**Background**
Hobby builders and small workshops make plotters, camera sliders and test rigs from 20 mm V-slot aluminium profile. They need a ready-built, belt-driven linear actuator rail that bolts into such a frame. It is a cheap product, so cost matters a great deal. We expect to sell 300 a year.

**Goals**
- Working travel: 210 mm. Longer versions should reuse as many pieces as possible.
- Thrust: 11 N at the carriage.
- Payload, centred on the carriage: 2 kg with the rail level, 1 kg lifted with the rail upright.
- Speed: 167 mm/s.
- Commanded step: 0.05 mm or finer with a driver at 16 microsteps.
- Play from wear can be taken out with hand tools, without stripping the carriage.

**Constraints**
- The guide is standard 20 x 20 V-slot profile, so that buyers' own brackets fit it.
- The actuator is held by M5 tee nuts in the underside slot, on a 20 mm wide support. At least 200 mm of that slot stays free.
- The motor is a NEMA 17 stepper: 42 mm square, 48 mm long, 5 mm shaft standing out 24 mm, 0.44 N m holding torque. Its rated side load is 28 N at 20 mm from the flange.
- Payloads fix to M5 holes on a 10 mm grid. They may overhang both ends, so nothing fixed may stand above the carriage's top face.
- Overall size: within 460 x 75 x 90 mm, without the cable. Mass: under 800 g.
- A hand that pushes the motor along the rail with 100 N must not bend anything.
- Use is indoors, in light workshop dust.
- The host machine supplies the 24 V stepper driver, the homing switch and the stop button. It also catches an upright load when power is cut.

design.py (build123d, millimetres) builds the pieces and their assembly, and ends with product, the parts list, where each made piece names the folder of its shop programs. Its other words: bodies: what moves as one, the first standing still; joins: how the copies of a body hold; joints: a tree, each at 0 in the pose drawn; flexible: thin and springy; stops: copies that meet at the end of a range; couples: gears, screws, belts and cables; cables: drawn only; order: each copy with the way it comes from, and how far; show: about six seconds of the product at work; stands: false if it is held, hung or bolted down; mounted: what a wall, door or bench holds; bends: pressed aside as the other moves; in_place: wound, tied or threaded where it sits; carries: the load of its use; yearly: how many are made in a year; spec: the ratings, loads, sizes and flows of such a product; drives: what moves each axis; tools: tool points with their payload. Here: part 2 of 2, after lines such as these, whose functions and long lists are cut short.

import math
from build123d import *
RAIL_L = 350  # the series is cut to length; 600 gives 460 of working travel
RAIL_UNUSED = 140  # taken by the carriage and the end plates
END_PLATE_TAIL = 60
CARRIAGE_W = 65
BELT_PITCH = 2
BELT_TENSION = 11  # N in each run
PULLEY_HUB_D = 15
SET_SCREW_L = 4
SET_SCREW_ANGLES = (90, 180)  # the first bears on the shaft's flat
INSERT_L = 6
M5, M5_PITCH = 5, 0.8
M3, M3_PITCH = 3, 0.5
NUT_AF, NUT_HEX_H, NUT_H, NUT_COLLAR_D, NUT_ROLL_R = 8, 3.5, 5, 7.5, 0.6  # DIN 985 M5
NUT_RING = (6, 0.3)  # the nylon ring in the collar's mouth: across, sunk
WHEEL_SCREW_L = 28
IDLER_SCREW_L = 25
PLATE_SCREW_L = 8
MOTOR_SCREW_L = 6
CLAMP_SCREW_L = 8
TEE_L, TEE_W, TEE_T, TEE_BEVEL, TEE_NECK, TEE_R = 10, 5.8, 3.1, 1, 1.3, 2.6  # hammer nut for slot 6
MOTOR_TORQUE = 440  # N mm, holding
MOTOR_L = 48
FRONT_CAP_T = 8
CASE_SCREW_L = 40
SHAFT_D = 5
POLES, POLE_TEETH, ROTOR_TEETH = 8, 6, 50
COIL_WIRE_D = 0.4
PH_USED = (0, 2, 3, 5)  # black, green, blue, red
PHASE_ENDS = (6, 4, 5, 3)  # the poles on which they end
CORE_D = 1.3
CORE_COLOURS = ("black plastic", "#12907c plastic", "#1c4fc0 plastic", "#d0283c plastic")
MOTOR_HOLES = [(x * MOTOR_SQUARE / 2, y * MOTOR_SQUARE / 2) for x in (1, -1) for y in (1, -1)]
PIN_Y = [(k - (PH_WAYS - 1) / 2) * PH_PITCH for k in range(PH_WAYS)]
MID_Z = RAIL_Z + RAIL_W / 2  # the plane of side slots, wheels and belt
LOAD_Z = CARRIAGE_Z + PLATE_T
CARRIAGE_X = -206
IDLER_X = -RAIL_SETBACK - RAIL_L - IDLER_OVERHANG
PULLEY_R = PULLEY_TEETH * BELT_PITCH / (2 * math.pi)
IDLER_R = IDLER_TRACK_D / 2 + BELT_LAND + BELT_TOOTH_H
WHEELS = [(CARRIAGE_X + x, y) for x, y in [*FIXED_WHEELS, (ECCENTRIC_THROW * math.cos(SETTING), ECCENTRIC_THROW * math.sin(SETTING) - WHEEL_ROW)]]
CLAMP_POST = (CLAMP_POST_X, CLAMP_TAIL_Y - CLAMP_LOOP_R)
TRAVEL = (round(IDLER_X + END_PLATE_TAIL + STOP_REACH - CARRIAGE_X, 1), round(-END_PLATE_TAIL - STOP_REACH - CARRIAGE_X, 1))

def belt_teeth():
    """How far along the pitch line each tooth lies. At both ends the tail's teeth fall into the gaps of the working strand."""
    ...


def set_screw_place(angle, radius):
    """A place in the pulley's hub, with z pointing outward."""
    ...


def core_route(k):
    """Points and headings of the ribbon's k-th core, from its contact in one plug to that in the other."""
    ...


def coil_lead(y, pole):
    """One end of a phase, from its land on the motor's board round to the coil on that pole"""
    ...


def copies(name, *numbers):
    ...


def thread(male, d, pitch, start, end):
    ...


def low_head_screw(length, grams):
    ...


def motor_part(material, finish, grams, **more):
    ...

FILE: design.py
def wheel_steps(n, wheel):
    """Two bearings are pressed into a wheel, with a shim between them, which the rib centres."""
    return [
        {"put": [wheel]},
        {"put": [f"Bearing inner ring-{2 * n - 1}", f"Bearing outer ring-{2 * n - 1}"], "from": [0, 0, -1], "travel": 10},
        {"put": [f"Shim-{n}"], "from": [0, 0, 1], "travel": 10},
        {"put": [f"Bearing inner ring-{2 * n}", f"Bearing outer ring-{2 * n}"], "from": [0, 0, 1], "travel": 10},
    ]


ROLLERS = [*copies("Tyre", 1, 2, 3), "Idler wheel-1"]
ROTOR = ["Motor shaft-1", "Motor magnet-1", *copies("Motor rotor core", 1, 2), *copies("Motor rotor spacer", 1, 2), *copies("Motor bearing inner ring", 1, 2)]
MOTOR_CASE = ["Motor stator-1", "Motor front cap-1", "Motor rear cap-1", *copies("Motor insulator", 1, 2), *copies("Motor coil", *range(1, POLES + 1)), *copies("Motor bearing outer ring", 1, 2), "Motor wave washer-1", *copies("Motor case screw", 1, 2, 3, 4), "Motor board-1", "Motor socket-1", "Motor label-1"]
HOLDING_N = round(MOTOR_TORQUE / PULLEY_R)  # at the belt; half of it is left while the motor runs
STALL_N = BELT_TENSION + HOLDING_N  # the most that a run of the belt carries
WORK_ENDS = [(TRAVEL[0] + TRAVEL[1] + side * (RAIL_L - RAIL_UNUSED)) / 2 for side in (-1, 1)]
BLACK, ANODISED = "#1b1b1d paint", "#1c1d20 anodised"
ABOVE, BELOW = [0, 0, 1], [0, 0, -1]

product = {
    "name": "V-slot 2020 belt-driven linear actuator with NEMA 17 stepper",
    "yearly": 300,
    "pieces": {
        "Rail": {"folder": "rail", "material": "aluminium 6063-T6", "finish": ANODISED},
        "Motor plate": {"folder": "motor_plate", "material": "aluminium 6061-T6", "finish": ANODISED},
        "Idler plate": {"folder": "idler_plate", "material": "aluminium 6061-T6", "finish": ANODISED},
        "Carriage plate": {"folder": "carriage_plate", "material": "aluminium 6061-T6", "finish": ANODISED},
        "Belt clamp": {"folder": "belt_clamp", "material": "PA12", "finish": "black plastic"},
        "Tyre": {"folder": "tyre", "material": "acetal (POM)", "finish": "black plastic"},
        "Idler wheel": {"folder": "idler_wheel", "material": "acetal (POM)", "finish": "black plastic"},
        "Wheel spacer": {"folder": "wheel_spacer", "material": "aluminium 6061-T6", "finish": "aluminium"},
        "Idler spacer": {"folder": "idler_spacer", "material": "aluminium 6061-T6", "finish": "aluminium"},
        "Eccentric spacer": {"folder": "eccentric_spacer", "material": "stainless steel 303", "finish": "stainless steel"},
        "Bearing inner ring": {"bought": "BEARING 625"},
        "Bearing outer ring": {"bought": "BEARING 625"},
        "Shim": {"bought": "shim ring 5 x 10 x 1, steel, DIN 988", "material": "steel", "finish": "bright steel", "grams": 0.46},
        "Wheel screw": low_head_screw(WHEEL_SCREW_L, 4.2),
        "Idler screw": low_head_screw(IDLER_SCREW_L, 3.9),
        "Plate screw": low_head_screw(PLATE_SCREW_L, 1.7),
        "Lock nut": {"bought": "nylon-insert lock nut M5, 5 high, DIN 985", "material": "mild steel", "finish": "zinc steel", "grams": 1.1, "threads": [thread(False, M5, M5_PITCH, (0, 0, 0), (0, 0, NUT_H - NUT_RING[1]))]},
        "Tee nut": {"bought": "hammer nut for profile 20, slot 6, M5, steel", "material": "mild steel", "finish": "zinc steel", "grams": 1.0, "threads": [thread(False, M5, M5_PITCH, (0, 0, TEE_NECK), (0, 0, -TEE_T))]},
        # Plate, motor, clamp and set screws go in with a removable thread-locking compound, which is left out of the joins
        "Motor screw": {"bought": f"ISO7380 M3x{MOTOR_SCREW_L}", "finish": "blackened steel"},
        "Clamp screw": {"bought": f"ISO7380 M3x{CLAMP_SCREW_L}", "finish": "blackened steel"},
        "Insert": {"bought": f"INSERT M3x{INSERT_L}"},
        "Set screw": {"bought": f"ISO4026 M3x{SET_SCREW_L}", "finish": "blackened steel"},
        "Pulley": {"bought": "timing pulley GT2, 30 teeth, 6 mm belt, bore 5", "material": "aluminium 6061", "finish": "aluminium", "grams": 8.9,
                   "threads": [thread(False, M3, M3_PITCH, set_screw_place(a, SHAFT_D / 2).position, set_screw_place(a, PULLEY_HUB_D / 2).position) for a in SET_SCREW_ANGLES]},
        "Belt": {"bought": f"timing belt round-tooth 2 mm, 6 wide, open, {len(belt_teeth()) * BELT_PITCH} long", "material": "rubber", "finish": "black rubber", "grams": 6.2, "flexible": True},
        "Motor front cap": motor_part("die-cast aluminium", BLACK, 21, threads=[thread(False, M3, M3_PITCH, (x, y, MOTOR_L), (x, y, MOTOR_L - FRONT_CAP_T)) for x, y in MOTOR_HOLES]),
        "Motor rear cap": motor_part("die-cast aluminium", BLACK, 23),
        "Motor stator": motor_part("laminated steel", BLACK, 167),
        "Motor insulator": motor_part("PA6", "white plastic", 2),
        "Motor coil": motor_part("copper", "copper", 4),
        "Motor shaft": motor_part("stainless steel 303", "ground steel", 10.5),
        "Motor rotor core": motor_part("laminated steel", "bright steel", 47),
        "Motor magnet": motor_part("sintered neodymium", "nickel", 6),
        "Motor rotor spacer": motor_part("PA6", "white plastic", 0.12),
        "Motor bearing inner ring": motor_part("bearing steel 100Cr6", "bright steel", 1.4),
        "Motor bearing outer ring": motor_part("bearing steel 100Cr6", "bright steel", 3.6),
        "Motor wave washer": motor_part("spring steel", "bright steel", 0.1, flexible=True),
        "Motor case screw": motor_part("mild steel", "zinc steel", 2.2, threads=[thread(True, M3, M3_PITCH, (0, 0, 0), (0, 0, -CASE_SCREW_L))]),
        "Motor board": motor_part("FR4", "#1e8a56 plastic", 0.3),
        "Motor socket": motor_part("PA6", "white plastic", 0.5),
        "Motor label": motor_part("PET", "white plastic", 0.05),
        "Motor plug": {"bought": "JST PHR-6 plug with crimp contacts, 2 A", "material": "PA6", "finish": "white plastic", "grams": 0.4},
        "Driver plug": {"bought": "JST XHP-4 plug with crimp contacts, 3 A", "material": "PA6", "finish": "white plastic", "grams": 0.4},
    },
    "bodies": {
        "frame": ["Rail-1"],
        "carriage": ["Carriage plate-1", "Belt clamp-1", "Eccentric spacer-1", *copies("Wheel spacer", 1, 2), *copies("Wheel screw", 1, 2, 3), *copies("Lock nut", 1, 2, 3),
                     *copies("Bearing inner ring", *range(1, 7)), *copies("Shim", 1, 2, 3, 5, 6, 7), *copies("Insert", 1, 2), *copies("Clamp screw", 1, 2)],
        "rotor": [*ROTOR, "Pulley-1", *copies("Set screw", 1, 2)],
        **{f"wheel {n}": [f"Tyre-{n}", *copies("Bearing outer ring", 2 * n - 1, 2 * n)] for n in (1, 2, 3)},
        "idler": ["Idler wheel-1", *copies("Bearing outer ring", 7, 8)],
    },
    "joins": [
        *[[f"Bearing outer ring-{k + 1}", ROLLERS[k // 2], "press"] for k in range(8)],  # the wheel's rib is shut in between its two bearings
        *[[f"Insert-{n}", "Belt clamp-1", "press"] for n in (1, 2)],  # knurled and set hot
        ["Motor plug-1", "Motor socket-1", "press"],  # held by its sprung contacts, and pulled out by hand
    ],
    "joints": [
        {"name": "travel", "type": "slide", "on": "frame", "moves": "carriage", "at": [CARRIAGE_X, 0, MID_Z], "axis": [1, 0, 0], "range": list(TRAVEL)},
        {"name": "rotor", "type": "hinge", "on": "frame", "moves": "rotor", "at": [0, 0, MID_Z], "axis": ABOVE},
        {"name": "idler", "type": "hinge", "on": "frame", "moves": "idler", "at": [IDLER_X, 0, MID_Z], "axis": ABOVE},
        *[{"name": f"wheel {n}", "type": "hinge", "on": "carriage", "moves": f"wheel {n}", "at": [x, y, MID_Z], "axis": ABOVE} for n, (x, y) in enumerate(WHEELS, 1)],
    ],
    "stops": [  # for a stall in overtravel only: the host homes on a switch of its own; the one at the idler moves with the belt's tensioning
        {"joint": "travel", "at": TRAVEL[0], "between": ["Lock nut-2", "Idler plate-1"]},
        {"joint": "travel", "at": TRAVEL[1], "between": ["Lock nut-1", "Motor plate-1"]},
    ],
    "couples": [
        {"follows": "rotor", "drive": "travel", "ratio": math.degrees(1 / PULLEY_R), "between": ["Pulley-1", "Belt clamp-1"], "belt": "Belt-1"},
        {"follows": "idler", "drive": "rotor", "ratio": PULLEY_R / IDLER_R, "between": ["Idler wheel-1", "Pulley-1"], "belt": "Belt-1"},
        *[{"follows": f"wheel {n}", "drive": "travel", "between": [f"Tyre-{n}", "Rail-1"], "friction": True} for n in (1, 2, 3)],
    ],
    "bends": [["Belt-1", "Tyre-1"], ["Belt-1", "Tyre-2"]],  # the fixed wheels press the return run into its slot as they pass
    "drives": [{"joint": "travel", "by": ["Motor stator-1", "Motor shaft-1"], "rated": HOLDING_N / 2, "peak": HOLDING_N, "speed": 167, "brake": False}],  # both are the motor's own, and peak holds at standstill only; above 11.9 N the shorter run may go slack
    "tools": [{"on": "Carriage plate-1", "at": [CARRIAGE_X, 0, LOAD_Z], "payload_kg": 2}],  # with the rail level; upright it lifts 1 kg, which the host must catch on a buffer when the supply is cut
    "carries": [{"on": ["Carriage plate-1"], "newtons": 20}],
    # Supply: the host's fused chopper driver, 12 to 24 V, set to 1.7 A a phase, through the XH plug (3 A), four 26 AWG cores and the PH plug (2 A).
    # Phase A: black and green, ways 1 and 3. Phase B: blue and red, ways 4 and 6. The motor's board leads them to four coils in series each.
    # The slide has no brake, encoder, switch or fan; the host's stop button cuts the driver's supply.
    "cables": [{"d": CORE_D, "finish": colour, "through": core_route(k)} for k, colour in enumerate(CORE_COLOURS)]
              + [{"d": COIL_WIRE_D, "finish": "copper", "through": coil_lead(PIN_Y[way], pole)} for way, pole in zip(PH_USED, PHASE_ENDS)],
    "order": [
        *[{"group": f"wheel {n}", "steps": wheel_steps(n, wheel)} for n, wheel in enumerate(ROLLERS, 1)],
        {"group": "carriage", "steps": [
            {"put": ["Carriage plate-1"]},
            {"put": ["Eccentric spacer-1"], "from": BELOW, "travel": 10},
            {"put": copies("Wheel screw", 1, 2, 3), "from": ABOVE, "travel": 30},
            {"put": copies("Wheel spacer", 1, 2), "from": BELOW, "travel": 30},
            {"put": copies("Shim", 5, 6, 7), "from": BELOW, "travel": 25},
            *[{"put": [f"@wheel {n}"], "from": BELOW, "travel": 25} for n in (1, 2, 3)],
            {"put": copies("Lock nut", 1, 2, 3), "from": BELOW, "travel": 10},
        ]},
        {"group": "clamp", "steps": [{"put": ["Belt clamp-1"]}, {"put": copies("Insert", 1, 2), "from": ABOVE, "travel": 8}]},
        {"group": "drive end", "steps": [
            {"put": MOTOR_CASE + ROTOR},
            {"put": ["Motor plate-1"], "from": ABOVE, "travel": 30},
            {"put": copies("Motor screw", 1, 2, 3, 4), "from": ABOVE, "travel": 10},
            {"put": ["Pulley-1"], "from": ABOVE, "travel": 20},  # a flat pusher takes it on until it meets the shaft's end
            {"put": ["Set screw-1"], "from": [0, 1, 0], "travel": 10},
            {"put": ["Set screw-2"], "from": [-1, 0, 0], "travel": 10},
            {"put": copies("Plate screw", 1, 2), "from": BELOW, "travel": 12},
            {"put": copies("Tee nut", 1, 2), "from": ABOVE, "travel": 10},
        ]},
        {"group": "idler end", "steps": [
            {"put": ["Idler plate-1"]},
            {"put": ["Idler screw-1", *copies("Plate screw", 3, 4)], "from": BELOW, "travel": 30},
            {"put": ["Idler spacer-1"], "from": ABOVE, "travel": 25},
            {"put": ["Shim-8"], "from": ABOVE, "travel": 25},
            {"put": ["@wheel 4"], "from": ABOVE, "travel": 25},
            {"put": ["Lock nut-4", *copies("Tee nut", 3, 4)], "from": ABOVE, "travel": 10},
        ]},
        {"put": ["Rail-1"]},
        {"put": ["@carriage"], "from": [1, 0, 0], "travel": CARRIAGE_W - CARRIAGE_X},  # it rolls on with the eccentric open, which is set afterwards
        {"put": ["@drive end"], "from": [1, 0, 0], "travel": END_PLATE_TAIL},
        {"put": ["@idler end"], "from": [-1, 0, 0], "travel": END_PLATE_TAIL},
        {"put": ["@clamp"], "from": [0, -1, 0], "travel": 30},
        {"put": copies("Clamp screw", 1, 2), "from": ABOVE, "travel": 12},
        {"put": ["Belt-1"], "in_place": "threaded"},  # the idler plate is then pulled outward with twice BELT_TENSION, and only then are its screws tightened
        {"put": ["Motor plug-1"], "from": [-1, 0, 0], "travel": 10},
        {"put": ["Driver plug-1"], "from": ABOVE, "travel": 10},
    ],
    "show": [{"move": {"travel": place}, "seconds": seconds} for place, seconds in ((WORK_ENDS[1], 1.3), (WORK_ENDS[0], 2), (WORK_ENDS[1] / 2, 1.6), (0, 1))],
    "stands": False,
    "mounted": ["Rail-1"],
    "spec": {
        "grams": 710,
        "volts": 24,
        "mates": [["Motor plate-1", "NEMA 17"], ["Carriage plate-1", "M5"]],
        "work": [{"drive": "travel", "by": "motor", "out": "travel", "travel": RAIL_L - RAIL_UNUSED, "newtons": 11, "rated": HOLDING_N / 2}],
        "loads": [
            {"joint": "travel", "newtons": HOLDING_N},
            {"on": "Belt clamp-1", "newtons": STALL_N, "way": [1, 0, 0], "at": [CARRIAGE_X + CLAMP_POST[0], CLAMP_POST[1], MID_Z]},
            {"on": "Idler wheel-1", "newtons": 2 * STALL_N, "way": [1, 0, 0], "at": [IDLER_X, 0, MID_Z]},
            {"on": "Pulley-1", "newtons": STALL_N + BELT_TENSION, "way": [-1, 0, 0], "at": [0, 0, MID_Z]},
        ],
    },
}
